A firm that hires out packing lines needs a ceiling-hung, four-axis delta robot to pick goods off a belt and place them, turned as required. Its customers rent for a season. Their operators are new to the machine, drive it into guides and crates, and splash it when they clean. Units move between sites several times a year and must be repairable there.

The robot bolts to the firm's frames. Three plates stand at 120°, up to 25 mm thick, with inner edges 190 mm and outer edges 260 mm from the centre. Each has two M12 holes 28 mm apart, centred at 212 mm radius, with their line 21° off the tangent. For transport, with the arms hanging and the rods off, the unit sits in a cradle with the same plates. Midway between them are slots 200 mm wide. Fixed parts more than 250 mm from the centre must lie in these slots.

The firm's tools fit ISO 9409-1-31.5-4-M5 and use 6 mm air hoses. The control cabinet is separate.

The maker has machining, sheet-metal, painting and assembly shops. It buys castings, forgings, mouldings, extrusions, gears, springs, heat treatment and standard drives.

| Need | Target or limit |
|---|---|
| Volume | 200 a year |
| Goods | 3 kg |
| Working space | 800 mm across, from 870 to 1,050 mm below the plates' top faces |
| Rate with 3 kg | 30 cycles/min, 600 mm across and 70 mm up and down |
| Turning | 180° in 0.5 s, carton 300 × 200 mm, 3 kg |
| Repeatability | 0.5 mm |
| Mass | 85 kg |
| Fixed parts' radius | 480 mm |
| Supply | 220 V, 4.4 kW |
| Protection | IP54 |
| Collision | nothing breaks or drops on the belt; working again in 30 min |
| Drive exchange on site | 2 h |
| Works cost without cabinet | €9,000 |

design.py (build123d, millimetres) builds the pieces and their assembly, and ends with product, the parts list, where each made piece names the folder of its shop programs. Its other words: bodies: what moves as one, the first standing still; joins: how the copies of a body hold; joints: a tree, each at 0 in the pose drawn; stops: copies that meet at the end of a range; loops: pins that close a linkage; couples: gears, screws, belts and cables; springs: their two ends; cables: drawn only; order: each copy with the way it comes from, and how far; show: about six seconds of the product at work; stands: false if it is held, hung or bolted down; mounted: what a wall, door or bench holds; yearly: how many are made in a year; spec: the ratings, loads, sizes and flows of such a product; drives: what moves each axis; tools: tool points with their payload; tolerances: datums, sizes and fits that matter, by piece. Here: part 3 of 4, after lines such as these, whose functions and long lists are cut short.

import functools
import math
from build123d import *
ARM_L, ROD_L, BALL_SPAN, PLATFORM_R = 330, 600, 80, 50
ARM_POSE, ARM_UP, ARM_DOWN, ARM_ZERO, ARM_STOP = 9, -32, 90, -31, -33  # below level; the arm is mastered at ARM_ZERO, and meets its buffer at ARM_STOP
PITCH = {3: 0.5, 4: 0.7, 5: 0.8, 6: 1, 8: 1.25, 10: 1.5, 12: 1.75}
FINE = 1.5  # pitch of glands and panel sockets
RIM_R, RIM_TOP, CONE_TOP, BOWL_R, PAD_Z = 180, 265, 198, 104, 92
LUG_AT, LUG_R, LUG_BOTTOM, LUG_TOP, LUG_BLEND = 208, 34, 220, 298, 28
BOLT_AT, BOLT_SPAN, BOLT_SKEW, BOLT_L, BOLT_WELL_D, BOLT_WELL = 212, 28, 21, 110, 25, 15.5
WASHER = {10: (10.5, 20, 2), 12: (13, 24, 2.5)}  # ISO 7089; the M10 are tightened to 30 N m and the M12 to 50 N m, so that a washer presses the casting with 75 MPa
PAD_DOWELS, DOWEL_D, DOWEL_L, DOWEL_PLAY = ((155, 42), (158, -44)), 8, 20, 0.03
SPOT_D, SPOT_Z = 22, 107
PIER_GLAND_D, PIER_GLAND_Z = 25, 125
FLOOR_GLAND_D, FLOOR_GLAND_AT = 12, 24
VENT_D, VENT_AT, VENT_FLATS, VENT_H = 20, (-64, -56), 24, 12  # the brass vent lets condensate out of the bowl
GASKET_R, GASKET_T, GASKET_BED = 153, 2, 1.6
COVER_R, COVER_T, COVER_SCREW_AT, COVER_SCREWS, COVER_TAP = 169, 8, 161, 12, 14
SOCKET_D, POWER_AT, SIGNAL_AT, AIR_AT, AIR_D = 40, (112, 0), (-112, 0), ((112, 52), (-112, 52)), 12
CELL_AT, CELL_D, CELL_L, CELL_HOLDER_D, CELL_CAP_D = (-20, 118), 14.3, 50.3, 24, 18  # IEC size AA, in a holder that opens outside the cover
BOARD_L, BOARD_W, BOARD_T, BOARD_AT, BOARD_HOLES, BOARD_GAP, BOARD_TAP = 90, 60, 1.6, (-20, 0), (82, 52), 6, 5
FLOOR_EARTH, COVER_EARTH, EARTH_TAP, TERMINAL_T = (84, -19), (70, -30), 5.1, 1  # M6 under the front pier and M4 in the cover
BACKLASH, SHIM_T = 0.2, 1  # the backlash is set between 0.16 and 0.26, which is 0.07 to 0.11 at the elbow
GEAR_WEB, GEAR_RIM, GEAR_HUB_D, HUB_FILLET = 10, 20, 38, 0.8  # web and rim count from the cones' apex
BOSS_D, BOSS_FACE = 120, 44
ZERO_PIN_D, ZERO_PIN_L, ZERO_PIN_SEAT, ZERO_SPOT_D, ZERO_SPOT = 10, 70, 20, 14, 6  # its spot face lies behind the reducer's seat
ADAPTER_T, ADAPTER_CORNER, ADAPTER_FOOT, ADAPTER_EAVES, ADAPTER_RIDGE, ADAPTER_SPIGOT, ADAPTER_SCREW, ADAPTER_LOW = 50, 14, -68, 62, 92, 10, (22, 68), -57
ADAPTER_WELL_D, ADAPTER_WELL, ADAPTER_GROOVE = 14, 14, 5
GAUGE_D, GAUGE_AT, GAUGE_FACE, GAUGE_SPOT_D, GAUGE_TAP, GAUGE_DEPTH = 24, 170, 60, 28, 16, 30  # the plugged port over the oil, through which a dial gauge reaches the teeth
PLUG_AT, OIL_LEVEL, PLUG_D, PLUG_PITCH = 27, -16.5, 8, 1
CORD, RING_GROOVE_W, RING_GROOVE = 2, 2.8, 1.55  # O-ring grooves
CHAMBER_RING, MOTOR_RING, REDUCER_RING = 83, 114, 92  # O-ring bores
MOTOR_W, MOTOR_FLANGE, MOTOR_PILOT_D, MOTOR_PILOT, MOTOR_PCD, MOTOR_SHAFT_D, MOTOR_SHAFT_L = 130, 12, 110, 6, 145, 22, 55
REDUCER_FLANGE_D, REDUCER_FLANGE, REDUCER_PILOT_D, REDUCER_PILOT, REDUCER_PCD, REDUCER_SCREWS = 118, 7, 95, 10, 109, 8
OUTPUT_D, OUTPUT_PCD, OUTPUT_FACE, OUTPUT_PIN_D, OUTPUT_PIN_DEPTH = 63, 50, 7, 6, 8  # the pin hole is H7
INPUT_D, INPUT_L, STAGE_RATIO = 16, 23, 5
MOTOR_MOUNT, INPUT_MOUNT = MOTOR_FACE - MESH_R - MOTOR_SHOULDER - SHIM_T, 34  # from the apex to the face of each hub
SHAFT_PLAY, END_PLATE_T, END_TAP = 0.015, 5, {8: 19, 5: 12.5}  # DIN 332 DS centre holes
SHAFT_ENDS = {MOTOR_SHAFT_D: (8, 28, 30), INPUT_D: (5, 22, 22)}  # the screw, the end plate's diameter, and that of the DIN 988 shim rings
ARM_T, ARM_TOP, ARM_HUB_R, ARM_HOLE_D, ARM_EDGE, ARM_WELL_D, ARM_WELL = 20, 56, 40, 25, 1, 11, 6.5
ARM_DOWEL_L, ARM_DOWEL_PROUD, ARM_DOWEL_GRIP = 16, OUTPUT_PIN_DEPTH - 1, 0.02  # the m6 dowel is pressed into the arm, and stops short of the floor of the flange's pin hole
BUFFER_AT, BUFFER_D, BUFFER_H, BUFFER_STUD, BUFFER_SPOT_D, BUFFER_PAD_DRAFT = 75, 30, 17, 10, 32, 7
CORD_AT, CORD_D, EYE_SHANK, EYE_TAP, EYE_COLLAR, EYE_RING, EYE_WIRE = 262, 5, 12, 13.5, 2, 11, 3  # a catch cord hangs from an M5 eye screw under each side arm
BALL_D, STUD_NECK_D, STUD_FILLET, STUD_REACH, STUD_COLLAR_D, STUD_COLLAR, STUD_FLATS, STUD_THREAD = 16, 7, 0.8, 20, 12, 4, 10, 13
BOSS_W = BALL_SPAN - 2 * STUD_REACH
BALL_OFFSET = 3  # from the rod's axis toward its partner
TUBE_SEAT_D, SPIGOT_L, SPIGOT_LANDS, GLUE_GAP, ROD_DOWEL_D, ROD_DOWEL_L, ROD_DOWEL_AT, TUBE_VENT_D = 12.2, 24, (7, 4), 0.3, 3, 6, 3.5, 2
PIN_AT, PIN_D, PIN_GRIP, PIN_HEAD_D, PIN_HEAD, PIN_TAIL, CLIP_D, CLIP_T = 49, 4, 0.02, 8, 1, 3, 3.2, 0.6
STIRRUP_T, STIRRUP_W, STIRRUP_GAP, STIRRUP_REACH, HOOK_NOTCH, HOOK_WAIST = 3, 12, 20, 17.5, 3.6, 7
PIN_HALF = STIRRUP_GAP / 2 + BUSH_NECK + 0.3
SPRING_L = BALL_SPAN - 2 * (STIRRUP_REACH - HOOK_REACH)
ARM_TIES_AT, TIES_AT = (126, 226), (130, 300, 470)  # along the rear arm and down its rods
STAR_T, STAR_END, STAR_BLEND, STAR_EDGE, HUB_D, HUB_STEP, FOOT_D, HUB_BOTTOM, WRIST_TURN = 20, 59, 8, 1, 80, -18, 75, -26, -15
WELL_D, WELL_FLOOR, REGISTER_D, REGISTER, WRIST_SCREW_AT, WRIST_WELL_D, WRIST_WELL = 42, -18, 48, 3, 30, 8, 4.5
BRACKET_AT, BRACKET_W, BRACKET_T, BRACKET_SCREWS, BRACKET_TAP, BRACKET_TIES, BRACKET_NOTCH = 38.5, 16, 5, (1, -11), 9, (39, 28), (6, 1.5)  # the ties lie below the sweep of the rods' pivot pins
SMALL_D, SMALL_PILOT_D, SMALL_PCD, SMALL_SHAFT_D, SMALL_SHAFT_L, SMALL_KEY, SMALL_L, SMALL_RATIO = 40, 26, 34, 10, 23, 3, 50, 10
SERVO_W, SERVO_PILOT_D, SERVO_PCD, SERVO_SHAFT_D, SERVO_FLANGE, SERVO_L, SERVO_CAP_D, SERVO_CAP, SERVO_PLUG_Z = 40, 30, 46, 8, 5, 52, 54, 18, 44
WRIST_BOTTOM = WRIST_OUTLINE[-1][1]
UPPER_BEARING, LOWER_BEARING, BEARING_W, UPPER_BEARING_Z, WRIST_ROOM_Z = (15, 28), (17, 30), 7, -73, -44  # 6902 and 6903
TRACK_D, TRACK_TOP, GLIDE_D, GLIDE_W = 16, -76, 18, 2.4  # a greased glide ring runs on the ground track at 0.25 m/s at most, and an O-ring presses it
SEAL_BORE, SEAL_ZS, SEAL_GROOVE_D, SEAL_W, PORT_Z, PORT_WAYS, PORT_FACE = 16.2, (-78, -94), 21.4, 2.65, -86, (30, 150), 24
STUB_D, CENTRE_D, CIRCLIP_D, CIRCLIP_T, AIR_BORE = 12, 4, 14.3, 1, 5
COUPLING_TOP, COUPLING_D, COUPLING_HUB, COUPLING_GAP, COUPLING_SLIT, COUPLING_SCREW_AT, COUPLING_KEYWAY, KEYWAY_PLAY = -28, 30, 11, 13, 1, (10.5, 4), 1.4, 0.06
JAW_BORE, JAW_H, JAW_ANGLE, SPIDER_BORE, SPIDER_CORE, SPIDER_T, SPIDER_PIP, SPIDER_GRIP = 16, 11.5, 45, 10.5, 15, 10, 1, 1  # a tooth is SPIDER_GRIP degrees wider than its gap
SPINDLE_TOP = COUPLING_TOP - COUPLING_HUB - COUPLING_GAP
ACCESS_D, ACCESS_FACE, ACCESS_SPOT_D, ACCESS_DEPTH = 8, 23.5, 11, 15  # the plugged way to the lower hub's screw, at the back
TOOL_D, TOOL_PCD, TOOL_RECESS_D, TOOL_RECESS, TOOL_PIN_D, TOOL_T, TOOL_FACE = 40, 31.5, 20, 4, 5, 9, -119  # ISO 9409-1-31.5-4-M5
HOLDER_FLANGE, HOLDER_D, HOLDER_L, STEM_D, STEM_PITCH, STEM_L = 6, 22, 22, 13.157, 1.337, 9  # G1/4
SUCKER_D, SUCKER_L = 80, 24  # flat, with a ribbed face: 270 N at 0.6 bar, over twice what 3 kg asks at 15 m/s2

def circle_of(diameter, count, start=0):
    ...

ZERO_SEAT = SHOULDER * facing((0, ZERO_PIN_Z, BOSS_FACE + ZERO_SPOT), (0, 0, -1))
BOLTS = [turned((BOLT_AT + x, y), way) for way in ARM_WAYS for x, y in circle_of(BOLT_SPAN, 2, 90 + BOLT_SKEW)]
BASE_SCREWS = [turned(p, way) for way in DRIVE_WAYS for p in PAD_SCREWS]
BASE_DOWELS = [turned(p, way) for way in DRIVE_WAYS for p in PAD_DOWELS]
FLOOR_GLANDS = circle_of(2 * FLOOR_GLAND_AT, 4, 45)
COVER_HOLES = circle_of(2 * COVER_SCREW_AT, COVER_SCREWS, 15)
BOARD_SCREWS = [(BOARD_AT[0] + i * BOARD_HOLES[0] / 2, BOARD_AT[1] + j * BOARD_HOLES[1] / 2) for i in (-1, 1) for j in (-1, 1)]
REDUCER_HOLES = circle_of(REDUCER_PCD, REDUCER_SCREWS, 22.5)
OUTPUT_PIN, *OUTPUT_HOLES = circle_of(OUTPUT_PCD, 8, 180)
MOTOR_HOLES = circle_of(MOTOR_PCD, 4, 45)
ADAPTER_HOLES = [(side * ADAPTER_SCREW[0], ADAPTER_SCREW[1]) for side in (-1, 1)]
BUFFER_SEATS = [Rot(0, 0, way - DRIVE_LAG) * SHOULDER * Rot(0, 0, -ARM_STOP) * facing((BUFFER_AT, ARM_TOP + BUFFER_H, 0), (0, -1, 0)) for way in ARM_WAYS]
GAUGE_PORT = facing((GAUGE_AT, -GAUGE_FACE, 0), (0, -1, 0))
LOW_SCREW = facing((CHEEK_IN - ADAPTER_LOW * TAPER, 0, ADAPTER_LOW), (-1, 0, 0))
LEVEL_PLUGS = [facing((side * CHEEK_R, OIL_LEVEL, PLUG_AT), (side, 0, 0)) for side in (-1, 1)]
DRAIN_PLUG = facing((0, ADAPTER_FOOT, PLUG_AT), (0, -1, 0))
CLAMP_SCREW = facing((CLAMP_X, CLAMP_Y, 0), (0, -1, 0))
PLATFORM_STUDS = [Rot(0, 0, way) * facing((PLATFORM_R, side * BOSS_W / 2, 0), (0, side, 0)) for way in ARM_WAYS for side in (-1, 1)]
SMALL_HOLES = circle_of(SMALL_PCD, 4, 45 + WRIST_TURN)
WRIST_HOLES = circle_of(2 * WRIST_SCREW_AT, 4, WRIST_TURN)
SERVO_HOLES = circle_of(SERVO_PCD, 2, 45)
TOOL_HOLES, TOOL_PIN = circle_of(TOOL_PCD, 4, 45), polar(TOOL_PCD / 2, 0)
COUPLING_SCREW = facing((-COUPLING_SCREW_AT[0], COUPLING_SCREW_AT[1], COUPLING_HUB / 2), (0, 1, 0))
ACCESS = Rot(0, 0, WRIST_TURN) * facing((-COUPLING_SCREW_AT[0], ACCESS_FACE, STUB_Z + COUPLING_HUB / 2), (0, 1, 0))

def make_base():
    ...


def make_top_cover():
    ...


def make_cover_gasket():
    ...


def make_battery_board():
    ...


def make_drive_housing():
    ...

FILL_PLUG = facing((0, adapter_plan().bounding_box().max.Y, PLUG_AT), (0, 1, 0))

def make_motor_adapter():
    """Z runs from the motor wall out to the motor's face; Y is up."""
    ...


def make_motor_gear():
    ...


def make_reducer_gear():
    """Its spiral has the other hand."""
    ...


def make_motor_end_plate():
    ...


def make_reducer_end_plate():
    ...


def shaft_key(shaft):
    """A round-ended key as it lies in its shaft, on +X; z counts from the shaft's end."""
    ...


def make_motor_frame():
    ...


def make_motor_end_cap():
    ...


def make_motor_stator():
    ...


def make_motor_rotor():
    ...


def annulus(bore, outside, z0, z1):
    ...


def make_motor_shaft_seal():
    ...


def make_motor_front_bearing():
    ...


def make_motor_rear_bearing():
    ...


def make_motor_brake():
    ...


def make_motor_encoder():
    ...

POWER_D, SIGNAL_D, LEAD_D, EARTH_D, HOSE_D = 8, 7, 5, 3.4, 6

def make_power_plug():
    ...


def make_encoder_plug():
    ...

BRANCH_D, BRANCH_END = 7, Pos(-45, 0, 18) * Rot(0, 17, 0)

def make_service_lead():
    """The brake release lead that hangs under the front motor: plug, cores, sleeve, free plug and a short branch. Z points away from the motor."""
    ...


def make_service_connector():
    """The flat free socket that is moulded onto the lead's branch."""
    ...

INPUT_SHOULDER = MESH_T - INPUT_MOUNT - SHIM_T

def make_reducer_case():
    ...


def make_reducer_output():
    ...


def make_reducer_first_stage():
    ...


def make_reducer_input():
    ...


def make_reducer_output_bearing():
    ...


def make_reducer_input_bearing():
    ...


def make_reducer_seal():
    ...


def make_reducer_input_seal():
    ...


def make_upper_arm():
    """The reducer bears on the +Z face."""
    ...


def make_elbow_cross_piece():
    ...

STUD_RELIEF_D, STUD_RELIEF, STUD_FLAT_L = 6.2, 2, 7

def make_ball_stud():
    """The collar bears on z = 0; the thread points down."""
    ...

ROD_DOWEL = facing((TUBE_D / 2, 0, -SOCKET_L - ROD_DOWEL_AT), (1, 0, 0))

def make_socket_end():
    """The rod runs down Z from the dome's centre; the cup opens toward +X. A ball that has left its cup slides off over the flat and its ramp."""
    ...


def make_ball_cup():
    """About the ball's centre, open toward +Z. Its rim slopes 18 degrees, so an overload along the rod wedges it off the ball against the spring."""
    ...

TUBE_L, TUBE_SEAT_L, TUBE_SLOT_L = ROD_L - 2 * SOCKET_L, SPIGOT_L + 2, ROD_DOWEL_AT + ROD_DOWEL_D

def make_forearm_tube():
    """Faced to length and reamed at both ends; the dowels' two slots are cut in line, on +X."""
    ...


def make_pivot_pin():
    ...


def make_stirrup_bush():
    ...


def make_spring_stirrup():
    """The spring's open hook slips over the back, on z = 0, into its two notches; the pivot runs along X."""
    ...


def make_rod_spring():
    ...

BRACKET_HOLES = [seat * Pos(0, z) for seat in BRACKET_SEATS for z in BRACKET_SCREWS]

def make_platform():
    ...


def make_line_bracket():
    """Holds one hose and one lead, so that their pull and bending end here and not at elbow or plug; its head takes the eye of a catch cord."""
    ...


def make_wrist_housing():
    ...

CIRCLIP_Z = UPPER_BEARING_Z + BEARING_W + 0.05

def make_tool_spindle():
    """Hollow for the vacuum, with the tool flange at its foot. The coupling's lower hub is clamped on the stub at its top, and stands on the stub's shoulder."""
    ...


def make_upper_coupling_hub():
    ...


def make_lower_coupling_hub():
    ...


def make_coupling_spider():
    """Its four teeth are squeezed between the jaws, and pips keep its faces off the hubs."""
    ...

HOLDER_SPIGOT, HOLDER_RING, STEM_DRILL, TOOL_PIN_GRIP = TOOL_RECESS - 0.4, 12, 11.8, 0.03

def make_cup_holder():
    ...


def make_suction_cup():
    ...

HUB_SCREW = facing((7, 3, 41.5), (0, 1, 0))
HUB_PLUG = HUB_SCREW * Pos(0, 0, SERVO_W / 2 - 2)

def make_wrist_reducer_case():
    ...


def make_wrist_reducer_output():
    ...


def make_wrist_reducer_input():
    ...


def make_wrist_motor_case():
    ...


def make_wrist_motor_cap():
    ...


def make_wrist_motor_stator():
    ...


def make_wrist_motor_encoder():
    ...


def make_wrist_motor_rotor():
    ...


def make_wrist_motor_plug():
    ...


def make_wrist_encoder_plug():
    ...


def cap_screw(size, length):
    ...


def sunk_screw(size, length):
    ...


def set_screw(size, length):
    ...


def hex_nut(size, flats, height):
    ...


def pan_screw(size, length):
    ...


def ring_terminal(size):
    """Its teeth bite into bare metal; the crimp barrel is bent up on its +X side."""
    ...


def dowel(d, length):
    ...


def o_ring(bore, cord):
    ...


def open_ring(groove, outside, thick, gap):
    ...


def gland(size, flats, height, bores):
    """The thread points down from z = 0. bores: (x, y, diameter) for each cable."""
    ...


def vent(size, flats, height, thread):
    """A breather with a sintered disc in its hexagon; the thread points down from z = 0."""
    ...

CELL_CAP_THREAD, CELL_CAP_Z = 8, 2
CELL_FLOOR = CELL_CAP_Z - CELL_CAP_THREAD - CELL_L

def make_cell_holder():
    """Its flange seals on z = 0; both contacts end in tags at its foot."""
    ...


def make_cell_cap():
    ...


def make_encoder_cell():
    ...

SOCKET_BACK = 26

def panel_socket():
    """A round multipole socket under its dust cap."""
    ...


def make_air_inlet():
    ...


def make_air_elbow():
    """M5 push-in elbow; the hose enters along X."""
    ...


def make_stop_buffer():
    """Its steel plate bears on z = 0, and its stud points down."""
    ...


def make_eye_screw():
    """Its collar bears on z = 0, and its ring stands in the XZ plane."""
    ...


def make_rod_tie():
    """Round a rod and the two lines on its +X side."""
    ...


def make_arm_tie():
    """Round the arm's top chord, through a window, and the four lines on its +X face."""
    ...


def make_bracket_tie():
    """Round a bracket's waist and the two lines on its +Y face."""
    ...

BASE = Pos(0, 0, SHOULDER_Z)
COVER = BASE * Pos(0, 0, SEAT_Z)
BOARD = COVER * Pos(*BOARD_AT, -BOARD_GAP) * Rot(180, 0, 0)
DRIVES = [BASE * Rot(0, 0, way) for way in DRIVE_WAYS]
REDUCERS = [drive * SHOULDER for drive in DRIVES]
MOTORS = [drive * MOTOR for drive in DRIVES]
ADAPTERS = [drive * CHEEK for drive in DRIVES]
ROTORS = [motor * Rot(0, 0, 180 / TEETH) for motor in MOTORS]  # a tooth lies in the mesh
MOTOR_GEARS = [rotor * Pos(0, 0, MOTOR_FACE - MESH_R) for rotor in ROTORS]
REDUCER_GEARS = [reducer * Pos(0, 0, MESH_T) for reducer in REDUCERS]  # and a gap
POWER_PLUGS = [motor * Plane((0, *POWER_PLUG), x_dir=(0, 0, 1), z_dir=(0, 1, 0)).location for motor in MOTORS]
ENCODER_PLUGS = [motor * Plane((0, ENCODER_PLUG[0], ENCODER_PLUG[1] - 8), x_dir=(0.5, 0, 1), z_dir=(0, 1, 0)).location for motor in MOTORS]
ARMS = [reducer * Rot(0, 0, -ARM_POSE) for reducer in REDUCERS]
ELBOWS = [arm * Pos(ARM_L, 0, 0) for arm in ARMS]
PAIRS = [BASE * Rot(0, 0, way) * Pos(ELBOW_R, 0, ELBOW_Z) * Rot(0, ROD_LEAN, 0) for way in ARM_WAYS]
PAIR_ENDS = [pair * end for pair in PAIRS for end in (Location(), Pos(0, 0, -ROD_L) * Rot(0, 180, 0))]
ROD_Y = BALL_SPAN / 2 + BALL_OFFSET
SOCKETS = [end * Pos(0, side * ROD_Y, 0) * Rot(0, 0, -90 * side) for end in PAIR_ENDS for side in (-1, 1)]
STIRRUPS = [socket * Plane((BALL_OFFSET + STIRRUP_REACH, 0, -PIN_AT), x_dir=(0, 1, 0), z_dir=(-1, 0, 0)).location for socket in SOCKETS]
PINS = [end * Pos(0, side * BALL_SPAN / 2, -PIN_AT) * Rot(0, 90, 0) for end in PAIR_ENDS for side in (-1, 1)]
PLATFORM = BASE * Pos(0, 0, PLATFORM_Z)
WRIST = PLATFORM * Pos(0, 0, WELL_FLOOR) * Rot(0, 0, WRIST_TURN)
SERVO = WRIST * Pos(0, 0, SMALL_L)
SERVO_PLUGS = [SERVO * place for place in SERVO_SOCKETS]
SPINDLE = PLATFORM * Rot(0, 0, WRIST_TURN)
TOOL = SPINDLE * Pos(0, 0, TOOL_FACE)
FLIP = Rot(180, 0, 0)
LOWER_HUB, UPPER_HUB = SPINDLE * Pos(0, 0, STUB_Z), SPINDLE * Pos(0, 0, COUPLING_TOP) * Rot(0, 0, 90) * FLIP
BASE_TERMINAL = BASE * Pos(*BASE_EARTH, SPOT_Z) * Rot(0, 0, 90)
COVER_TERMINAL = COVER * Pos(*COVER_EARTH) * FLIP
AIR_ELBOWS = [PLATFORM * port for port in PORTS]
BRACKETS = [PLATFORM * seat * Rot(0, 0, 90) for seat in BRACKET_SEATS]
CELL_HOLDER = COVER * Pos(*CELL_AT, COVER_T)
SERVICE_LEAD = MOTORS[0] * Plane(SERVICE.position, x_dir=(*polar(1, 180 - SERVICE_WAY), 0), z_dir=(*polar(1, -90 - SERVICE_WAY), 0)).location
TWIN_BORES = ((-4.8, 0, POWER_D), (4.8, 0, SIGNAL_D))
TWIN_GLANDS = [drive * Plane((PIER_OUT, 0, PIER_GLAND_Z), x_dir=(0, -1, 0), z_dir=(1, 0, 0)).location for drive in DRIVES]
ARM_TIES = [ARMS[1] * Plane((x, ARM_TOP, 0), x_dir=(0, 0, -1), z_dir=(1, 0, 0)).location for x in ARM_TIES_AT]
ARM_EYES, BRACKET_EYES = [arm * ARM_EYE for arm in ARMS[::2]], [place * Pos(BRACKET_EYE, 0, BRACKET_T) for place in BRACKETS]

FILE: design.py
if __name__ == "__main__":
    housing, adapter, motor_gear, reducer_gear = make_drive_housing(), make_motor_adapter(), make_motor_gear(), make_reducer_gear()
    arm, cross_piece, stud, socket_end, cup, tube = make_upper_arm(), make_elbow_cross_piece(), make_ball_stud(), make_socket_end(), make_ball_cup(), make_forearm_tube()
    pin, bush, stirrup, spring, clip = make_pivot_pin(), make_stirrup_bush(), make_spring_stirrup(), make_rod_spring(), open_ring(CLIP_D, 7, CLIP_T, 2.6)
    frame, end_cap, stator, rotor, brake, encoder = make_motor_frame(), make_motor_end_cap(), make_motor_stator(), make_motor_rotor(), make_motor_brake(), make_motor_encoder()
    front_bearing, rear_bearing, power_plug, encoder_plug = make_motor_front_bearing(), make_motor_rear_bearing(), make_power_plug(), make_encoder_plug()
    case, output, first_stage, sun = make_reducer_case(), make_reducer_output(), make_reducer_first_stage(), make_reducer_input()
    output_bearing, input_bearing, output_seal, input_seal = make_reducer_output_bearing(), make_reducer_input_bearing(), make_reducer_seal(), make_reducer_input_seal()
    washer, pad_washer = (annulus(bore, outside, 0, thick) for bore, outside, thick in (WASHER[12], WASHER[10]))
    nut, lock_nut, socket = hex_nut(12, 18, 10.8), hex_nut(SOCKET_D, 46, 5), panel_socket()
    pad_dowel, arm_dowel, spacer = dowel(DOWEL_D, DOWEL_L), dowel(OUTPUT_PIN_D, ARM_DOWEL_L), annulus(3.2, 6, 0, BOARD_GAP)
    motor_plate, reducer_plate, motor_key, reducer_key = make_motor_end_plate(), make_reducer_end_plate(), shaft_key(MOTOR_SHAFT_D), shaft_key(INPUT_D)
    motor_shim, reducer_shim = (annulus(shaft, SHAFT_ENDS[shaft][2], -SHIM_T, 0) for shaft in (MOTOR_SHAFT_D, INPUT_D))
    shaft_seal, breather, zero_pin, rod_dowel = make_motor_shaft_seal(), vent(PLUG_D, 11, 5, 7), dowel(ZERO_PIN_D, ZERO_PIN_L), dowel(ROD_DOWEL_D, ROD_DOWEL_L)
    chamber_ring, motor_ring, reducer_ring, spindle_ring = o_ring(CHAMBER_RING, CORD), o_ring(MOTOR_RING, CORD), o_ring(REDUCER_RING, CORD), o_ring(GLIDE_D, CORD)
    twin_gland, floor_gland = gland(PIER_GLAND_D, 29, 22, TWIN_BORES), gland(FLOOR_GLAND_D, 15, 22, [(0, 0, HOSE_D)])
    (upper_inner, upper_outer), (lower_inner, lower_outer) = ((annulus(bore, bore + 4.2, 0, BEARING_W), annulus(bore + 4.3, outside, 0, BEARING_W)) for bore, outside in (UPPER_BEARING, LOWER_BEARING))
    glide_ring, bracket, bracket_tie = annulus(TRACK_D, GLIDE_D, -GLIDE_W / 2, GLIDE_W / 2), make_line_bracket(), make_bracket_tie()
    buffer, eye_screw, eye_nut = make_stop_buffer(), make_eye_screw(), hex_nut(5, 8, 4.7)
    rod_tie, arm_tie, air_elbow, air_inlet = make_rod_tie(), make_arm_tie(), make_air_elbow(), make_air_inlet()
    assembly = Compound(children=[
        BASE * make_base(),  # Base-1
        *[BASE * Pos(*p, LUG_TOP - BOLT_WELL) * washer for p in BOLTS],  # Bolt head washer
        *[BASE * Pos(*p, LUG_TOP - BOLT_WELL + WASHER[12][2]) * cap_screw(12, BOLT_L) for p in BOLTS],  # Mounting bolt
        *[BASE * Pos(*p, LUG_BOTTOM) * FLIP * washer for p in BOLTS],  # Mounting washer
        *[BASE * Pos(*p, LUG_BOTTOM - WASHER[12][2]) * FLIP * nut for p in BOLTS],  # Mounting nut
        COVER * Pos(0, 0, -GASKET_BED) * make_cover_gasket(),  # Cover gasket-1
        COVER * make_top_cover(),  # Top cover-1
        *[COVER * Pos(*p, COVER_T) * sunk_screw(5, 20) for p in COVER_HOLES],  # Cover screw
        COVER * Pos(*POWER_AT, COVER_T) * socket,  # Power socket-1
        COVER * Pos(*SIGNAL_AT, COVER_T) * socket,  # Signal socket-1
        *[COVER * Pos(*p) * FLIP * lock_nut for p in (POWER_AT, SIGNAL_AT)],  # Socket nut
        *[COVER * Pos(*p, COVER_T) * air_inlet for p in AIR_AT],  # Air inlet
        CELL_HOLDER * make_cell_holder(),  # Cell holder-1
        CELL_HOLDER * Pos(0, 0, CELL_FLOOR) * make_encoder_cell(),  # Encoder cell-1
        CELL_HOLDER * Pos(0, 0, CELL_CAP_Z) * make_cell_cap(),  # Cell cap-1
        BOARD * make_battery_board(),  # Battery board-1
        *[COVER * Pos(*p) * FLIP * spacer for p in BOARD_SCREWS],  # Board spacer
        *[COVER * Pos(*p, -BOARD_GAP - BOARD_T) * FLIP * cap_screw(3, 12) for p in BOARD_SCREWS],  # Board screw
        BASE_TERMINAL * ring_terminal(6),  # Base earth terminal-1
        BASE_TERMINAL * Pos(0, 0, TERMINAL_T) * cap_screw(6, 12),  # Base earth screw-1
        COVER_TERMINAL * ring_terminal(4),  # Cover earth terminal-1
        COVER_TERMINAL * Pos(0, 0, TERMINAL_T) * pan_screw(4, 5),  # Cover earth screw-1
        *[place * twin_gland for place in TWIN_GLANDS],  # Motor cable gland
        *[BASE * Pos(*p, PAD_Z) * FLIP * floor_gland for p in FLOOR_GLANDS],  # Floor gland
        BASE * Pos(*VENT_AT, PAD_Z) * FLIP * vent(VENT_D, VENT_FLATS, VENT_H, 10),  # Bowl vent-1
        *[BASE * seat * buffer for seat in BUFFER_SEATS],  # Stop buffer
        *[place * housing for place in DRIVES],  # Drive housing
        *[BASE * Pos(*p, PAD_Z - DOWEL_L / 2) * pad_dowel for p in BASE_DOWELS],  # Housing dowel
        *[BASE * Pos(*p, SPOT_Z) * pad_washer for p in BASE_SCREWS],  # Housing washer
        *[BASE * Pos(*p, SPOT_Z + WASHER[10][2]) * cap_screw(10, 35) for p in BASE_SCREWS],  # Housing screw
        *[drive * ZERO_SEAT * Pos(0, 0, -ZERO_PIN_SEAT) * zero_pin for drive in DRIVES],  # Zero pin
        *[drive * GAUGE_PORT * set_screw(GAUGE_D, 12) for drive in DRIVES],  # Gauge plug
        *[place * adapter for place in ADAPTERS],  # Motor adapter
        *[place * plug * Pos(0, 0, -0.5) * set_screw(PLUG_D, 8) for place in ADAPTERS for plug in (*LEVEL_PLUGS, DRAIN_PLUG)],  # Oil plug
        *[place * FILL_PLUG * breather for place in ADAPTERS],  # Oil breather
        *[place * Pos(0, 0, -ADAPTER_GROOVE) * chamber_ring for place in ADAPTERS],  # Chamber O-ring
        *[place * Pos(0, 0, ADAPTER_T - RING_GROOVE / 2) * motor_ring for place in ADAPTERS],  # Motor O-ring
        *[place * Pos(*p, ADAPTER_T - ADAPTER_WELL) * cap_screw(8, 50) for place in ADAPTERS for p in ADAPTER_HOLES],  # Adapter screw
        *[drive * LOW_SCREW * sunk_screw(8, 60) for drive in DRIVES],  # Lower adapter screw
        *[place * frame for place in MOTORS],  # Motor frame
        *[place * end_cap for place in MOTORS],  # Motor end cap
        *[place * stator for place in MOTORS],  # Motor stator
        *[place * rotor for place in ROTORS],  # Motor rotor
        *[place * shaft_seal for place in MOTORS],  # Motor shaft seal
        *[place * front_bearing for place in MOTORS],  # Motor front bearing
        *[place * rear_bearing for place in MOTORS],  # Motor rear bearing
        *[place * brake for place in MOTORS],  # Motor brake
        *[place * encoder for place in MOTORS],  # Motor encoder
        *[place * Pos(*p, -MOTOR_FLANGE) * FLIP * cap_screw(8, 25) for place in MOTORS for p in MOTOR_HOLES],  # Motor screw
        *[place * power_plug for place in POWER_PLUGS],  # Power plug
        *[place * encoder_plug for place in ENCODER_PLUGS],  # Encoder plug
        SERVICE_LEAD * make_service_lead(),  # Service lead-1
        SERVICE_LEAD * BRANCH_END * make_service_connector(),  # Service connector-1
        *[place * motor_gear for place in MOTOR_GEARS],  # Motor gear
        *[place * Pos(0, 0, -MOTOR_MOUNT) * motor_shim for place in MOTOR_GEARS],  # Motor shim
        *[place * Pos(0, 0, MOTOR_SHAFT_L) * motor_key for place in ROTORS],  # Motor key
        *[place * Pos(0, 0, -GEAR_WEB) * motor_plate for place in MOTOR_GEARS],  # Motor end plate
        *[place * Pos(0, 0, END_PLATE_T - GEAR_WEB) * sunk_screw(8, 20) for place in MOTOR_GEARS],  # Motor end screw
        *[place * reducer_gear for place in REDUCER_GEARS],  # Reducer gear
        *[place * Pos(0, 0, -INPUT_MOUNT) * reducer_shim for place in REDUCER_GEARS],  # Reducer shim
        *[place * Pos(0, 0, INPUT_SHOULDER + INPUT_L) * reducer_key for place in REDUCERS],  # Reducer key
        *[place * Pos(0, 0, -GEAR_WEB) * reducer_plate for place in REDUCER_GEARS],  # Reducer end plate
        *[place * Pos(0, 0, END_PLATE_T - GEAR_WEB) * sunk_screw(5, 16) for place in REDUCER_GEARS],  # Reducer end screw
        *[place * case for place in REDUCERS],  # Reducer case
        *[place * output for place in ARMS],  # Reducer output
        *[place * first_stage for place in REDUCERS],  # Reducer first stage
        *[place * sun for place in REDUCERS],  # Reducer input
        *[place * output_bearing for place in REDUCERS],  # Reducer output bearing
        *[place * input_bearing for place in REDUCERS],  # Reducer input bearing
        *[place * output_seal for place in REDUCERS],  # Reducer lip seal
        *[place * input_seal for place in REDUCERS],  # Reducer input seal
        *[place * Pos(0, 0, BOSS_FACE + 4 + RING_GROOVE_W / 2) * reducer_ring for place in REDUCERS],  # Reducer O-ring
        *[place * Pos(*p, BOSS_FACE - REDUCER_FLANGE) * FLIP * cap_screw(5, 16) for place in REDUCERS for p in REDUCER_HOLES],  # Reducer screw
        *[place * arm for place in ARMS],  # Upper arm
        *[place * Pos(*OUTPUT_PIN, OUTPUT_FACE + ARM_DOWEL_PROUD - ARM_DOWEL_L) * arm_dowel for place in ARMS],  # Arm dowel
        *[place * Pos(*p, ARM_WELL - ARM_T / 2) * FLIP * cap_screw(6, 20) for place in ARMS for p in OUTPUT_HOLES],  # Arm screw
        *[place * cross_piece for place in ELBOWS],  # Elbow cross piece
        *[place * CLAMP_SCREW * sunk_screw(6, 25) for place in ARMS],  # Clamp screw
        *[place * turn * Pos(0, 0, BOSS_W / 2) * stud for place in ELBOWS for turn in (Location(), FLIP)],  # Ball stud
        *[PLATFORM * place * stud for place in PLATFORM_STUDS],  # Ball stud
        *[pair * Pos(0, side * ROD_Y, -(ROD_L + TUBE_L) / 2) * Rot(0, 0, -90 * side) * tube for pair in PAIRS for side in (-1, 1)],  # Forearm tube
        *[place * socket_end for place in SOCKETS],  # Socket end
        *[place * ROD_DOWEL * Pos(0, 0, -ROD_DOWEL_L) * rod_dowel for place in SOCKETS],  # Rod dowel
        *[place * Pos(BALL_OFFSET, 0, 0) * Rot(0, 90, 0) * cup for place in SOCKETS],  # Ball cup
        *[place * pin for place in PINS],  # Pivot pin
        *[place * Pos(0, 0, -PIN_HALF - CLIP_T - 0.05) * clip for place in PINS],  # Pivot clip
        *[place * stirrup for place in STIRRUPS],  # Spring stirrup
        *[place * turn * Pos(0, 0, STIRRUP_GAP / 2) * bush for place in PINS for turn in (Location(), FLIP)],  # Stirrup bush
        *[end * Pos(0, -SPRING_L / 2, -PIN_AT) * Rot(-90, 0, 0) * Rot(0, 0, 90) * spring for end in PAIR_ENDS],  # Rod spring
        *[PAIRS[1] * Pos(0, side * ROD_Y, -at) * rod_tie for side in (-1, 1) for at in TIES_AT],  # Rod cable tie
        *[place * arm_tie for place in ARM_TIES],  # Arm cable tie
        PLATFORM * make_platform(),  # Platform-1
        *[place * bracket for place in BRACKETS],  # Line bracket
        *[PLATFORM * place * Pos(0, 0, BRACKET_T) * sunk_screw(4, 12) for place in BRACKET_HOLES],  # Bracket screw
        *[place * eye_screw for place in ARM_EYES + BRACKET_EYES],  # Eye screw
        *[place * Pos(0, 0, -BRACKET_T) * FLIP * eye_nut for place in BRACKET_EYES],  # Eye nut
        *[place * Plane((x, 0, 0), x_dir=(0, 1, 0), z_dir=(1, 0, 0)).location * bracket_tie for place in BRACKETS for x in BRACKET_TIES],  # Bracket cable tie
        WRIST * make_wrist_reducer_case(),  # Wrist reducer case-1
        WRIST * make_wrist_reducer_output(),  # Wrist reducer output-1
        WRIST * make_wrist_reducer_input(),  # Wrist reducer input-1
        WRIST * HUB_SCREW * cap_screw(3, 10),  # Hub screw-1
        WRIST * HUB_PLUG * Pos(0, 0, -6) * dowel(8, 6),  # Hub plug-1
        *[PLATFORM * Pos(*p, HUB_BOTTOM + REGISTER) * FLIP * cap_screw(4, 12) for p in SMALL_HOLES],  # Wrist reducer screw
        SERVO * make_wrist_motor_case(),  # Wrist motor case-1
        SERVO * make_wrist_motor_cap(),  # Wrist motor cap-1
        SERVO * make_wrist_motor_stator(),  # Wrist motor stator-1
        SERVO * make_wrist_motor_encoder(),  # Wrist motor encoder-1
        SERVO * make_wrist_motor_rotor(),  # Wrist motor rotor-1
        SERVO_PLUGS[0] * make_wrist_encoder_plug(),  # Wrist encoder plug-1
        SERVO_PLUGS[1] * make_wrist_motor_plug(),  # Wrist motor plug-1
        *[SERVO * Pos(*p, SERVO_FLANGE) * cap_screw(4, 12) for p in SERVO_HOLES],  # Wrist motor screw
        PLATFORM * make_wrist_housing(),  # Wrist housing-1
        *[PLATFORM * Pos(*p, STAR_T / 2 - WRIST_WELL) * cap_screw(4, 40) for p in WRIST_HOLES],  # Wrist housing screw
        PLATFORM * ACCESS * Pos(0, 0, 1) * set_screw(ACCESS_D, 8),  # Access plug-1
        PLATFORM * Pos(0, 0, UPPER_BEARING_Z) * upper_outer,  # Spindle bearing outer ring-1
        PLATFORM * Pos(0, 0, UPPER_BEARING_Z) * upper_inner,  # Spindle bearing inner ring-1
        PLATFORM * Pos(0, 0, WRIST_BOTTOM) * lower_outer,  # Foot bearing outer ring-1
        PLATFORM * Pos(0, 0, WRIST_BOTTOM) * lower_inner,  # Foot bearing inner ring-1
        *[PLATFORM * Pos(0, 0, z) * glide_ring for z in SEAL_ZS],  # Spindle glide ring
        *[PLATFORM * Pos(0, 0, z) * spindle_ring for z in SEAL_ZS],  # Spindle O-ring
        *[place * air_elbow for place in AIR_ELBOWS],  # Air elbow
        SPINDLE * make_tool_spindle(),  # Tool spindle-1
        SPINDLE * Pos(0, 0, CIRCLIP_Z) * open_ring(CIRCLIP_D, 19, CIRCLIP_T, 2),  # Spindle circlip-1
        LOWER_HUB * make_lower_coupling_hub(),  # Lower coupling hub-1
        SPINDLE * Pos(0, 0, SPINDLE_TOP + SPIDER_PIP) * make_coupling_spider(),  # Coupling spider-1
        UPPER_HUB * make_upper_coupling_hub(),  # Upper coupling hub-1
        *[hub * COUPLING_SCREW * cap_screw(4, 12) for hub in (LOWER_HUB, UPPER_HUB)],  # Coupling screw
        TOOL * make_cup_holder(),  # Cup holder-1
        TOOL * Pos(0, 0, TOOL_RECESS - 0.8) * o_ring(HOLDER_RING, CORD),  # Holder O-ring-1
        TOOL * Pos(*TOOL_PIN, -5) * dowel(TOOL_PIN_D, 12),  # Tool dowel-1
        *[TOOL * Pos(*p, -HOLDER_FLANGE) * FLIP * cap_screw(5, 14) for p in TOOL_HOLES],  # Holder screw
        TOOL * Pos(0, 0, -HOLDER_L) * make_suction_cup(),  # Suction cup-1
    ])


# ---------------------------------------------------------------- The product
CHAINS, SIDES, ENDS = range(3), (-1, 1), ("elbow", "platform")
RATIO, EFFICIENCY, MOTOR_RATED, MOTOR_PEAK, MOTOR_RPM, SERVO_RATED, SERVO_PEAK = STAGE_RATIO**2, 0.9, 4.77, 14.3, 3000, 0.32, 0.96


def spot(place, x=0, y=0, z=0):
    return [round(v, 4) for v in (place * Pos(x, y, z)).position]


def toward(place, x=0, y=0, z=1):
    return [round(v, 6) for v in ((place * Pos(x, y, z)).position - place.position).normalized()]


def copies(name, count, group=0):
    """The names of the group-th run of count copies."""
    return [f"{name}-{group * count + k + 1}" for k in range(count)]


def each(group, *names):
    """The copies that one group has of each piece; a name may come with its count."""
    return [copy for name in names for copy in (copies(name, 1, group) if isinstance(name, str) else copies(*name, group))]


def made(name, material, finish, **more):
    return {name: {"folder": name.lower().replace(" ", "_"), "material": material, "finish": finish, **more}}


def bought(name, what, finish=None, grams=None, material=None, **more):
    facts = {"finish": finish, "grams": grams, "material": material}
    return {name: {"bought": what, **{k: v for k, v in facts.items() if v}, **more}}


def thread(male, d, start, end, pitch=None):
    return {"male": male, "d": d, "pitch": pitch or PITCH[d], "from": list(start), "to": list(end)}


def threads_in(places, d, depth):
    return [thread(False, d, spot(place), spot(place, z=-depth)) for place in places]


STEEL, BLACK, SILVER, WHITE, DARK = "steel C45", "#16161a paint", "#b9babd paint", "#e4e4e6 paint", "blackened steel"
BLUE_BLACK, GEAR_STEEL = "#24242c paint", "case-hardening steel 16MnCr5"
BAR, CASTING, STAINLESS, ACETAL = "aluminium 6061-T6", "aluminium A356", "stainless steel 304", "acetal (POM)"
MAIN_MOTOR = "AC servo motor 130 frame 1 kW 220 V 4.77 N m, with shaft oil seal, 24 V brake 5 N m and 17-bit absolute encoder"

MAIN_REDUCER = "planetary reducer size 090, 25:1, flange output on tapered roller bearings, keyed input shaft with oil seal"
WRIST_MOTOR = "AC servo motor 40 frame 100 W 220 V 0.32 N m, with 17-bit absolute encoder"
WRIST_REDUCER = "planetary reducer size 040, 10:1, with clamping hub"
COUPLING = f"backlash-free jaw coupling size 14, {COUPLING_D} x {2 * COUPLING_HUB + COUPLING_GAP}"
RELEASE_LEAD = "brake release lead with keyed plugs, 24 V 3 A"
CELL_HOLDER_UNIT = "sealed panel holder M24x1.5 for one AA cell, with sprung contact and screw cap"
MOTOR_PARTS = ["Motor frame", "Motor end cap", "Motor stator", "Motor rotor", "Motor shaft seal", "Motor front bearing", "Motor rear bearing", "Motor brake", "Motor encoder"]
REDUCER_PARTS = ["Reducer case", "Reducer output", "Reducer first stage", "Reducer input", "Reducer output bearing", "Reducer input bearing", "Reducer lip seal", "Reducer input seal"]
SERVO_PARTS = ["Wrist motor case", "Wrist motor cap", "Wrist motor stator", "Wrist motor encoder", "Wrist motor rotor"]
COUPLING_THREAD = threads_in([COUPLING_SCREW * Pos(0, 0, -COUPLING_SCREW_AT[1] - COUPLING_SLIT / 2)], 4, 10)

pieces = {
    **made("Base", CASTING, WHITE),
    **made("Top cover", "aluminium 5052-H32", WHITE),
    **made("Cover gasket", "rubber EPDM", "black rubber"),
    **made("Battery board", "FR4", "green plastic"),
    **made("Drive housing", CASTING, WHITE),
    **made("Motor adapter", BAR, BLUE_BLACK),
    **made("Motor gear", GEAR_STEEL, "steel"),
    **made("Reducer gear", GEAR_STEEL, "steel"),
    **made("Motor end plate", STEEL, DARK),
    **made("Reducer end plate", STEEL, DARK),
    **made("Upper arm", "aluminium 7075-T6", "#c9c9cc paint"),
    **made("Elbow cross piece", BAR, "anodised aluminium", threads=threads_in([turn * Pos(0, 0, BOSS_W / 2) for turn in (Location(), FLIP)], 8, STUD_THREAD + 2)),
    **made("Ball stud", "stainless steel 420", "stainless steel", threads=[thread(True, 8, (0, 0, -STUD_RELIEF), (0, 0, -STUD_THREAD))]),
    **made("Socket end", BAR, "anodised aluminium"),
    **made("Ball cup", ACETAL, "black plastic"),
    **made("Forearm tube", STAINLESS, "stainless steel"),
    **made("Pivot pin", "stainless steel 303", "stainless steel"),
    **made("Stirrup bush", ACETAL, "black plastic"),
    **made("Spring stirrup", STAINLESS, "stainless steel"),
    **made("Rod spring", "spring steel", DARK),
    **made("Platform", BAR, "anodised aluminium", threads=threads_in(PLATFORM_STUDS, 8, STUD_THREAD + 2)),
    **made("Line bracket", "aluminium 5052-H32", "aluminium"),
    **made("Wrist housing", BAR, BLUE_BLACK),
    **made("Tool spindle", "stainless steel 303", "stainless steel"),
    **made("Cup holder", BAR, "anodised aluminium"),
    **bought("Motor frame", MAIN_MOTOR, BLACK, 2300, "aluminium A380"),
    **bought("Motor end cap", MAIN_MOTOR, BLACK, 300, "aluminium A380"),
    **bought("Motor stator", MAIN_MOTOR, "copper", 2300, "electrical steel M270-35A"),
    **bought("Motor rotor", MAIN_MOTOR, "steel", 1500, STEEL, threads=threads_in([Pos(0, 0, MOTOR_SHAFT_L)], 8, END_TAP[8])),
    **bought("Motor shaft seal", MAIN_MOTOR, "black rubber", 7, "rubber NBR"),
    **bought("Motor front bearing", MAIN_MOTOR, "steel", 130, STEEL),
    **bought("Motor rear bearing", MAIN_MOTOR, "steel", 65, STEEL),
    **bought("Motor brake", MAIN_MOTOR, "zinc steel", 900, STEEL),
    **bought("Motor encoder", MAIN_MOTOR, "green plastic", 70, "PBT-GF30"),
    **bought("Power plug", "keyed angle plug, 6 poles, 250 V 20 A", "black plastic", 35, "PA6-GF30"),
    **bought("Encoder plug", "keyed angle plug, 7 poles, shielded", "black plastic", 20, "PA6-GF30"),
    **bought("Service lead", RELEASE_LEAD, "black plastic", 140, "PA6-GF30"),
    **bought("Service connector", RELEASE_LEAD, "#a6a6aa plastic", 12, "PA6-GF30"),
    **bought("Reducer case", MAIN_REDUCER, "#d8d8da paint", 1650, STEEL),
    **bought("Reducer output", MAIN_REDUCER, "steel", 1130, STEEL, threads=threads_in([Pos(*p, OUTPUT_FACE) * FLIP for p in OUTPUT_HOLES], 6, 13)),
    **bought("Reducer first stage", MAIN_REDUCER, "steel", 300, STEEL),
    **bought("Reducer input", MAIN_REDUCER, "steel", 125, STEEL, threads=threads_in([Pos(0, 0, INPUT_SHOULDER + INPUT_L)], 5, END_TAP[5])),
    **bought("Reducer output bearing", MAIN_REDUCER, "steel", 380, STEEL),
    **bought("Reducer input bearing", MAIN_REDUCER, "steel", 70, STEEL),
    **bought("Reducer lip seal", MAIN_REDUCER, "black rubber", 15, "rubber NBR"),
    **bought("Reducer input seal", MAIN_REDUCER, "black rubber", 5, "rubber NBR"),
    **bought("Wrist motor case", WRIST_MOTOR, SILVER, 110, "aluminium A380"),
    **bought("Wrist motor cap", WRIST_MOTOR, "black plastic", 30, "PBT-GF30"),
    **bought("Wrist motor stator", WRIST_MOTOR, "copper", 170, "electrical steel M270-35A"),
    **bought("Wrist motor encoder", WRIST_MOTOR, "green plastic", 15, "PBT-GF30"),
    **bought("Wrist motor rotor", WRIST_MOTOR, "steel", 75, STEEL),
    **bought("Wrist motor plug", "keyed round servo power plug, 3 poles and earth, 250 V 6 A", "black plastic", 4, "PA6-GF30"),
    **bought("Wrist encoder plug", "keyed oblong encoder plug, 7 poles, shielded", "black plastic", 3, "PA6-GF30"),
    **bought("Wrist reducer case", WRIST_REDUCER, SILVER, 230, STEEL,
             threads=threads_in([Pos(*p) * FLIP for p in circle_of(SMALL_PCD, 4, 45)], 4, 8) + threads_in([Pos(*p, SMALL_L) for p in SERVO_HOLES], 4, 9)),
    **bought("Wrist reducer output", WRIST_REDUCER, "steel", 75, STEEL),
    **bought("Wrist reducer input", WRIST_REDUCER, "steel", 30, STEEL, threads=threads_in([HUB_SCREW * Pos(0, 0, -3.5)], 3, 7)),
    **bought("Hub screw", "ISO4762 M3x10", DARK),
    **bought("Hub plug", "sealing plug 8 x 6", "black plastic", 0.3, "LDPE"),
    **bought("Spindle bearing outer ring", "BEARING 6902"),
    **bought("Spindle bearing inner ring", "BEARING 6902"),
    **bought("Foot bearing outer ring", "BEARING 6903"),
    **bought("Foot bearing inner ring", "BEARING 6903"),
    **bought("Spindle glide ring", f"rotary seal ring of self-lubricating polyurethane, {TRACK_D} x {GLIDE_D} x {GLIDE_W}", "black plastic", 0.15, "TPU", flexible=True),
    **bought("Upper coupling hub", f"clamping hub for a {COUPLING}, bore {SMALL_SHAFT_D} H7 with keyway {SMALL_KEY} D10", "aluminium", 21, "aluminium 7075-T6", threads=COUPLING_THREAD),
    **bought("Lower coupling hub", f"clamping hub for a {COUPLING}, bore {STUB_D} H7", "aluminium", 20, "aluminium 7075-T6", threads=COUPLING_THREAD),
    **bought("Coupling spider", f"polyurethane spider 92 Shore A for a {COUPLING}, 7.5 N m rated, 15 N m peak", "#d8c040 plastic", 4, "TPU"),
    **bought("Coupling screw", "ISO4762 M4x12", DARK),
    **bought("Access plug", "taper plug DIN 906 M8x1", DARK, 2, STEEL, threads=[thread(True, ACCESS_D, (0, 0, 0), (0, 0, -8), PLUG_PITCH)]),
    **bought("Spindle circlip", "circlip DIN 471 15x1", DARK, 1, "spring steel", flexible=True),
    **bought("Suction cup", f"flat friction suction cup {SUCKER_D} mm, G1/4 stem", "#cfc878 plastic", 50, "TPU", threads=[thread(True, STEM_D, (0, 0, 0), (0, 0, STEM_L), STEM_PITCH)]),
    **bought("Air elbow", "push-in elbow M5 for 6 mm hose", "black plastic", 5, "PBT-GF30", threads=[thread(True, 5, (0, 0, 0), (0, 0, -4))]),
    **bought("Air inlet", "push-in bulkhead union M12x1.5 for 6 mm hose", "nickel", 20, "brass C360", threads=[thread(True, AIR_D, (0, 0, 0), (0, 0, -20), FINE)]),
    **bought("Power socket", "panel socket M40, 24 poles, 250 V 20 A, with flange seal and cap", "black plastic", 90, "PA6-GF30", threads=[thread(True, SOCKET_D, (0, 0, 0), (0, 0, -SOCKET_BACK), FINE)]),
    **bought("Signal socket", "panel socket M40, 26 poles, shielded, with flange seal and cap", "#a5825a paint", 110, "zinc", threads=[thread(True, SOCKET_D, (0, 0, 0), (0, 0, -SOCKET_BACK), FINE)]),
    **bought("Socket nut", "lock nut M40x1.5", "nickel", 25, "brass C360", threads=[thread(False, SOCKET_D, (0, 0, 0), (0, 0, 5), FINE)]),
    **bought("Motor cable gland", "cable gland M25x1.5 with a 2 x 8 insert and a face seal", "#dcdcde plastic", 18, "PA6", threads=[thread(True, PIER_GLAND_D, (0, 0, 0), (0, 0, -8), FINE)]),
    **bought("Floor gland", "GLAND M12", "#dcdcde plastic"),
    **bought("Bowl vent", "breather drain M20x1.5, IP66", "brass", 55, "brass C360", threads=[thread(True, VENT_D, (0, 0, 0), (0, 0, -10), FINE)]),
    **bought("Stop buffer", f"stop buffer {BUFFER_D} x {BUFFER_H}, natural polyurethane 90 Shore A on a steel plate with an M8 x {BUFFER_STUD} stud", "#e4e2dc plastic", 30, "TPU",
             threads=[thread(True, 8, (0, 0, 0), (0, 0, -BUFFER_STUD))]),
    **bought("Eye screw", f"eye screw M5x{EYE_SHANK}, 8 mm eye", "stainless steel", 5, STAINLESS, threads=[thread(True, 5, (0, 0, 0), (0, 0, -EYE_SHANK))]),
    **bought("Eye nut", "ISO4032 M5"),
    **bought("Cell holder", CELL_HOLDER_UNIT, "black plastic", 14, "PA6-GF30",
             threads=[thread(True, CELL_HOLDER_D, (0, 0, 0), (0, 0, -14), FINE), thread(False, CELL_CAP_D, (0, 0, CELL_CAP_Z), (0, 0, CELL_CAP_Z - CELL_CAP_THREAD - 3), FINE)]),
    **bought("Cell cap", CELL_HOLDER_UNIT, "black plastic", 5, "PA6-GF30", threads=[thread(True, CELL_CAP_D, (0, 0, 0), (0, 0, -CELL_CAP_THREAD), FINE)]),
    **bought("Encoder cell", "primary lithium cell ER14505, size AA, 3.6 V 2.4 Ah", "#5a3f9a plastic", 18, "stainless steel 304"),
    **bought("Base earth terminal", "toothed ring terminal M6 for 1.5 mm2", "nickel", 1.5, "brass C260"),
    **bought("Cover earth terminal", "toothed ring terminal M4 for 1.5 mm2", "nickel", 1, "brass C260"),
    **bought("Board spacer", "spacer 3.2 x 6 x 6", "white plastic", 0.2, "PA6"),
    **bought("Rod cable tie", "cable tie 4.6 x 120", "#c9c9cc plastic", 0.5, "PA6", flexible=True),
    **bought("Arm cable tie", "cable tie 4.6 x 160", "#c9c9cc plastic", 0.6, "PA6", flexible=True),
    **bought("Bracket cable tie", "cable tie 4.6 x 120", "black plastic", 0.4, "PA6", flexible=True),
    **bought("Chamber O-ring", f"ORING {CHAMBER_RING}x{CORD}", material="rubber NBR"),
    **bought("Motor O-ring", f"ORING {MOTOR_RING}x{CORD}", material="rubber NBR"),
    **bought("Reducer O-ring", f"ORING {REDUCER_RING}x{CORD}", material="rubber NBR"),
    **bought("Spindle O-ring", f"ORING {GLIDE_D}x{CORD}", material="rubber NBR"),
    **bought("Holder O-ring", f"ORING {HOLDER_RING}x{CORD}", material="rubber NBR"),
    # Medium thread lock goes on the mounting nuts, the ball studs, the buffers and every screw of the drives, arms, platform and tool.
    **bought("Mounting bolt", f"socket cap screw M12x{BOLT_L}, threaded to the head", DARK, 110, "bolt steel 23MnB4", threads=[thread(True, 12, (0, 0, 0), (0, 0, -BOLT_L))]),
    **bought("Bolt head washer", "ISO7089 M12"),
    **bought("Mounting washer", "ISO7089 M12"),
    **bought("Mounting nut", "ISO4032 M12"),
    **bought("Cover screw", "ISO10642 M5x20"),
    **bought("Board screw", "ISO4762 M3x12"),
    **bought("Base earth screw", "ISO4762 M6x12"),
    **bought("Cover earth screw", "ISO7045 M4x5"),
    **bought("Housing dowel", f"ISO2338 {DOWEL_D}x{DOWEL_L}"),
    **bought("Housing washer", "ISO7089 M10"),
    **bought("Housing screw", "ISO4762 M10x35", DARK),
    **bought("Zero pin", f"ISO2338 {ZERO_PIN_D}x{ZERO_PIN_L}", DARK),
    **bought("Oil plug", "taper plug DIN 906 M8x1", "zinc steel", 2, STEEL, threads=[thread(True, PLUG_D, (0, 0, 0), (0, 0, -8), PLUG_PITCH)]),
    **bought("Oil breather", "sintered breather plug, taper M8x1", "nickel", 5, "brass C360", threads=[thread(True, PLUG_D, (0, 0, 0), (0, 0, -7), PLUG_PITCH)]),
    **bought("Gauge plug", f"taper plug DIN 906 M{GAUGE_D}x{FINE}", "zinc steel", 34, STEEL, threads=[thread(True, GAUGE_D, (0, 0, 0), (0, 0, -12), FINE)]),
    **bought("Motor shim", "pack of shim rings DIN 988 22 x 30", "steel", 2.6, "spring steel"),
    **bought("Reducer shim", "pack of shim rings DIN 988 16 x 22", "steel", 1.4, "spring steel"),
    **bought("Motor key", "parallel key DIN 6885 A 6 x 6 x 40", "steel", 11, STEEL),
    **bought("Reducer key", "parallel key DIN 6885 A 5 x 5 x 18", "steel", 3.3, STEEL),
    **bought("Motor end screw", "ISO10642 M8x20", DARK),
    **bought("Reducer end screw", "ISO10642 M5x16", DARK),
    **bought("Adapter screw", "ISO4762 M8x50", DARK),
    **bought("Lower adapter screw", "ISO10642 M8x60", DARK),
    **bought("Motor screw", "ISO4762 M8x25", DARK),
    **bought("Reducer screw", "ISO4762 M5x16", DARK),
    **bought("Arm dowel", f"ISO2338 {OUTPUT_PIN_D}x{ARM_DOWEL_L}"),
    **bought("Arm screw", "ISO4762 M6x20", DARK),
    **bought("Clamp screw", "ISO10642 M6x25", DARK),
    **bought("Rod dowel", f"ISO2338 {ROD_DOWEL_D}x{ROD_DOWEL_L}"),
    **bought("Bracket screw", "ISO10642 M4x12"),
    **bought("Pivot clip", f"DIN6799 {CLIP_D}", DARK),
    **bought("Wrist reducer screw", "ISO4762 M4x12", DARK),
    **bought("Wrist motor screw", "ISO4762 M4x12", DARK),
    **bought("Wrist housing screw", "ISO4762 M4x40", DARK),
    **bought("Tool dowel", f"ISO2338 {TOOL_PIN_D}x12"),
    **bought("Holder screw", "ISO4762 M5x14", DARK),
}

bodies, joins, joints, loops, couples, springs, drives, order = {"base": ["Base-1"]}, [], [], [], [], [], [], []


def put(names, place=None, way=(0, 0, 1), travel=30, **more):
    """A step of the assembly: names come in along way, in the frame of place."""
    return {"put": names, **({"from": toward(place, *way), "travel": travel} if place else {}), **more}


def hinge(name, on, moves, place, way=(0, 0, 1), **more):
    return {"name": name, "type": "hinge", "on": on, "moves": moves, "at": spot(place), "axis": toward(place, *way), **more}


def on_shaft(i, unit, shaft):
    """The steps that fit a gear to a motor or a reducer."""
    return [put(each(i, f"{unit} {name}"), shaft, (1, 0, 0) if name == "key" else (0, 0, 1), 60) for name in ("shim", "key", "gear", "end plate", "end screw")]


BACK = (0, 0, -1)
order += [put(["Base-1"]), put(copies("Motor cable gland", 1, 0), TWIN_GLANDS[0]), put(copies("Motor cable gland", 1, 1), TWIN_GLANDS[1]),
          put(copies("Motor cable gland", 1, 2), TWIN_GLANDS[2]), put(copies("Floor gland", 4), BASE, BACK), put(["Bowl vent-1"], BASE, BACK),
          *[put(copies("Stop buffer", 1, k), BASE * seat, travel=15) for k, seat in enumerate(BUFFER_SEATS)],
          put(["Base earth terminal-1"], BASE, travel=200), put(["Base earth screw-1"], BASE, travel=200),
          put(copies("Bolt head washer", 6), BASE), put(copies("Mounting bolt", 6), BASE, travel=130), put(copies("Mounting washer", 6), BASE, BACK, 160), put(copies("Mounting nut", 6), BASE, BACK, 160)]

for i in CHAINS:
    n, drive, reducer, motor, arm_at, adapter_at = i + 1, DRIVES[i], REDUCERS[i], MOTORS[i], ARMS[i], ADAPTERS[i]
    bodies[f"arm {n}"] = each(i, "Upper arm", "Reducer output", "Arm dowel", ("Arm screw", 7), "Elbow cross piece", "Clamp screw", ("Ball stud", 2))
    bodies[f"first stage {n}"] = each(i, "Reducer first stage")
    bodies[f"input {n}"] = each(i, "Reducer input", "Reducer gear", "Reducer shim", "Reducer key", "Reducer end plate", "Reducer end screw")
    bodies[f"rotor {n}"] = each(i, "Motor rotor", "Motor gear", "Motor shim", "Motor key", "Motor end plate", "Motor end screw")
    joints += [hinge(f"shoulder {n}", "base", f"arm {n}", reducer * Pos(0, 0, 35), BACK, range=[ARM_UP - ARM_POSE, ARM_DOWN - ARM_POSE]),
               hinge(f"first stage {n}", "base", f"first stage {n}", reducer * Pos(0, 0, 74), BACK),
               hinge(f"input {n}", "base", f"input {n}", reducer * Pos(0, 0, 104), BACK),
               hinge(f"rotor {n}", "base", f"rotor {n}", motor * Pos(0, 0, -10), BACK)]
    couples += [{"follows": f"first stage {n}", "drive": f"shoulder {n}", "ratio": STAGE_RATIO, "between": each(i, "Reducer first stage", "Reducer output"), "unit": True},
                {"follows": f"input {n}", "drive": f"first stage {n}", "ratio": STAGE_RATIO, "between": each(i, "Reducer input", "Reducer first stage"), "unit": True},
                {"follows": f"rotor {n}", "drive": f"input {n}", "ratio": -1, "between": each(i, "Motor gear", "Reducer gear")}]
    drives.append({"joint": f"shoulder {n}", "by": each(i, "Motor stator", "Motor rotor"), "rated": round(MOTOR_RATED * RATIO * EFFICIENCY),
                   "peak": round(MOTOR_PEAK * RATIO * EFFICIENCY), "speed": MOTOR_RPM * 6 / RATIO, "brake": True})
    joins += [[*each(i, "Upper arm", "Elbow cross piece"), "clamp"], [*each(i, "Arm dowel", "Upper arm"), "press"],
              *[[dowel_name, f"Drive housing-{n}", "press"] for dowel_name in each(i, ("Housing dowel", 2), "Zero pin")]]
    # Each plug is pushed into a keyed socket and locked by its coupling ring
    joins += [[*each(i, "Power plug", "Motor frame"), "press"], [*each(i, "Encoder plug", "Motor end cap"), "press"]]
    # Setting the mesh: each shaft's shoulder is measured from its flange, and its shims are chosen to put the gear's hub at its distance from the apex.
    # With the motor screwed on and braked, a dial gauge on a tooth of the reducer gear reads the backlash through the gauge port; if it is off, the motor's shims are changed.
    # Only then do the plugs and the oil go in.
    order += [
        {"group": f"reducer {n}", "steps": [put(each(i, *REDUCER_PARTS)), put(each(i, "Reducer O-ring"), reducer, travel=130), *on_shaft(i, "Reducer", reducer)]},
        {"group": f"motor {n}", "steps": [put(each(i, *MOTOR_PARTS)), *on_shaft(i, "Motor", ROTORS[i])]},
        {"group": f"adapter {n}", "steps": [
            put(each(i, "Motor adapter")), put(each(i, "Chamber O-ring"), adapter_at, BACK, 15), put(each(i, "Motor O-ring"), adapter_at, travel=15)]},
        # The bare arm lies flat on the anvil while a punch with a depth collar presses its dowel in. Later the arm's screws draw it onto the flange, so no press force goes through the reducer's bearings.
        {"group": f"arm {n}", "steps": [
            put(each(i, "Upper arm")), put(each(i, "Arm dowel"), arm_at, travel=15), put(each(i, "Elbow cross piece"), arm_at, travel=40), put(each(i, "Clamp screw"), arm_at * CLAMP_SCREW),
            put(copies("Ball stud", 1, 2 * i), arm_at, travel=20), put(copies("Ball stud", 1, 2 * i + 1), arm_at, BACK, 20)]},
        {"group": f"drive {n}", "steps": [
            put(each(i, "Drive housing")), put(copies("Housing dowel", 2, i), drive, travel=20), put(each(i, "Zero pin"), reducer, BACK), put([f"@reducer {n}"], reducer, BACK, 140),
            put(copies("Reducer screw", REDUCER_SCREWS, i), reducer, BACK, 45), put([f"@adapter {n}"], adapter_at), put(copies("Adapter screw", 2, i), adapter_at, travel=60),
            put(each(i, "Lower adapter screw"), drive * LOW_SCREW, travel=65), put([f"@motor {n}"], motor, BACK, 70),
            put(copies("Motor screw", 4, i), motor, BACK, 150), put(each(i, "Gauge plug"), drive * GAUGE_PORT, travel=25), put(each(i, "Oil breather"), adapter_at * FILL_PLUG, travel=15),
            *[put(copies("Oil plug", 1, 3 * i + k), adapter_at * plug, travel=15) for k, plug in enumerate((*LEVEL_PLUGS, DRAIN_PLUG))],
            put([f"@arm {n}"], arm_at, BACK, 20), put(copies("Arm screw", 7, i), arm_at, BACK)]},
        put([f"@drive {n}"], drive, BACK, 60), put(copies("Housing washer", 4, i), drive, travel=20), put(copies("Housing screw", 4, i), drive, travel=230),
        put(each(i, "Power plug"), drive, travel=20), put(each(i, "Encoder plug"), drive, travel=20)]

bodies["platform"] = [*copies("Ball stud", 6, 1), *each(
    0, "Platform", "Wrist reducer case", ("Wrist reducer screw", 4), *SERVO_PARTS[:-1], "Wrist motor plug", "Wrist encoder plug", ("Wrist motor screw", 2), "Hub plug", "Wrist housing", ("Wrist housing screw", 4), "Access plug",
    "Spindle bearing outer ring", "Foot bearing outer ring", ("Spindle O-ring", 2), ("Spindle glide ring", 2), ("Air elbow", 2), ("Line bracket", 2), ("Bracket screw", 4), ("Bracket cable tie", 4), ("Eye nut", 2)),
    *copies("Eye screw", 2, 1)]
bodies["tool"] = each(0, "Tool spindle", "Wrist reducer output", "Spindle bearing inner ring", "Foot bearing inner ring", "Spindle circlip",
                      "Lower coupling hub", "Coupling spider", "Upper coupling hub", ("Coupling screw", 2), "Cup holder", "Holder O-ring", "Tool dowel", ("Holder screw", 4), "Suction cup")
bodies["wrist rotor"] = each(0, "Wrist motor rotor", "Wrist reducer input", "Hub screw")
order += [
    # Both bearings are pressed on by their inner rings, with the flange on the anvil; the seals go in greased.
    {"group": "spindle", "steps": [put(["Tool spindle-1"]), put(each(0, "Foot bearing outer ring", "Foot bearing inner ring"), PLATFORM, travel=90)]},
    # Each hub goes on with its screw in, left slack, and is then tightened to 3.5 N m: the lower one on its shoulder, by a key through the access hole, with the zero gauge in the notches;
    # the upper one in the open, against a 1 mm feeler on the heads of the reducer's screws. Its jaws slide into the spider as the housing goes on.
    *[{"group": f"{end.lower()} hub", "steps": [put([f"{end} coupling hub-1"]), put(each(k, "Coupling screw"), hub * COUPLING_SCREW, travel=25)]}
      for k, (end, hub) in enumerate((("Lower", LOWER_HUB), ("Upper", UPPER_HUB)))],
    *[{"group": f"bracket {k + 1}", "steps": [put(each(k, "Line bracket")), put(copies("Eye screw", 1, 2 + k), place, travel=15), put(each(k, "Eye nut"), place, BACK, 10)]} for k, place in enumerate(BRACKETS)],
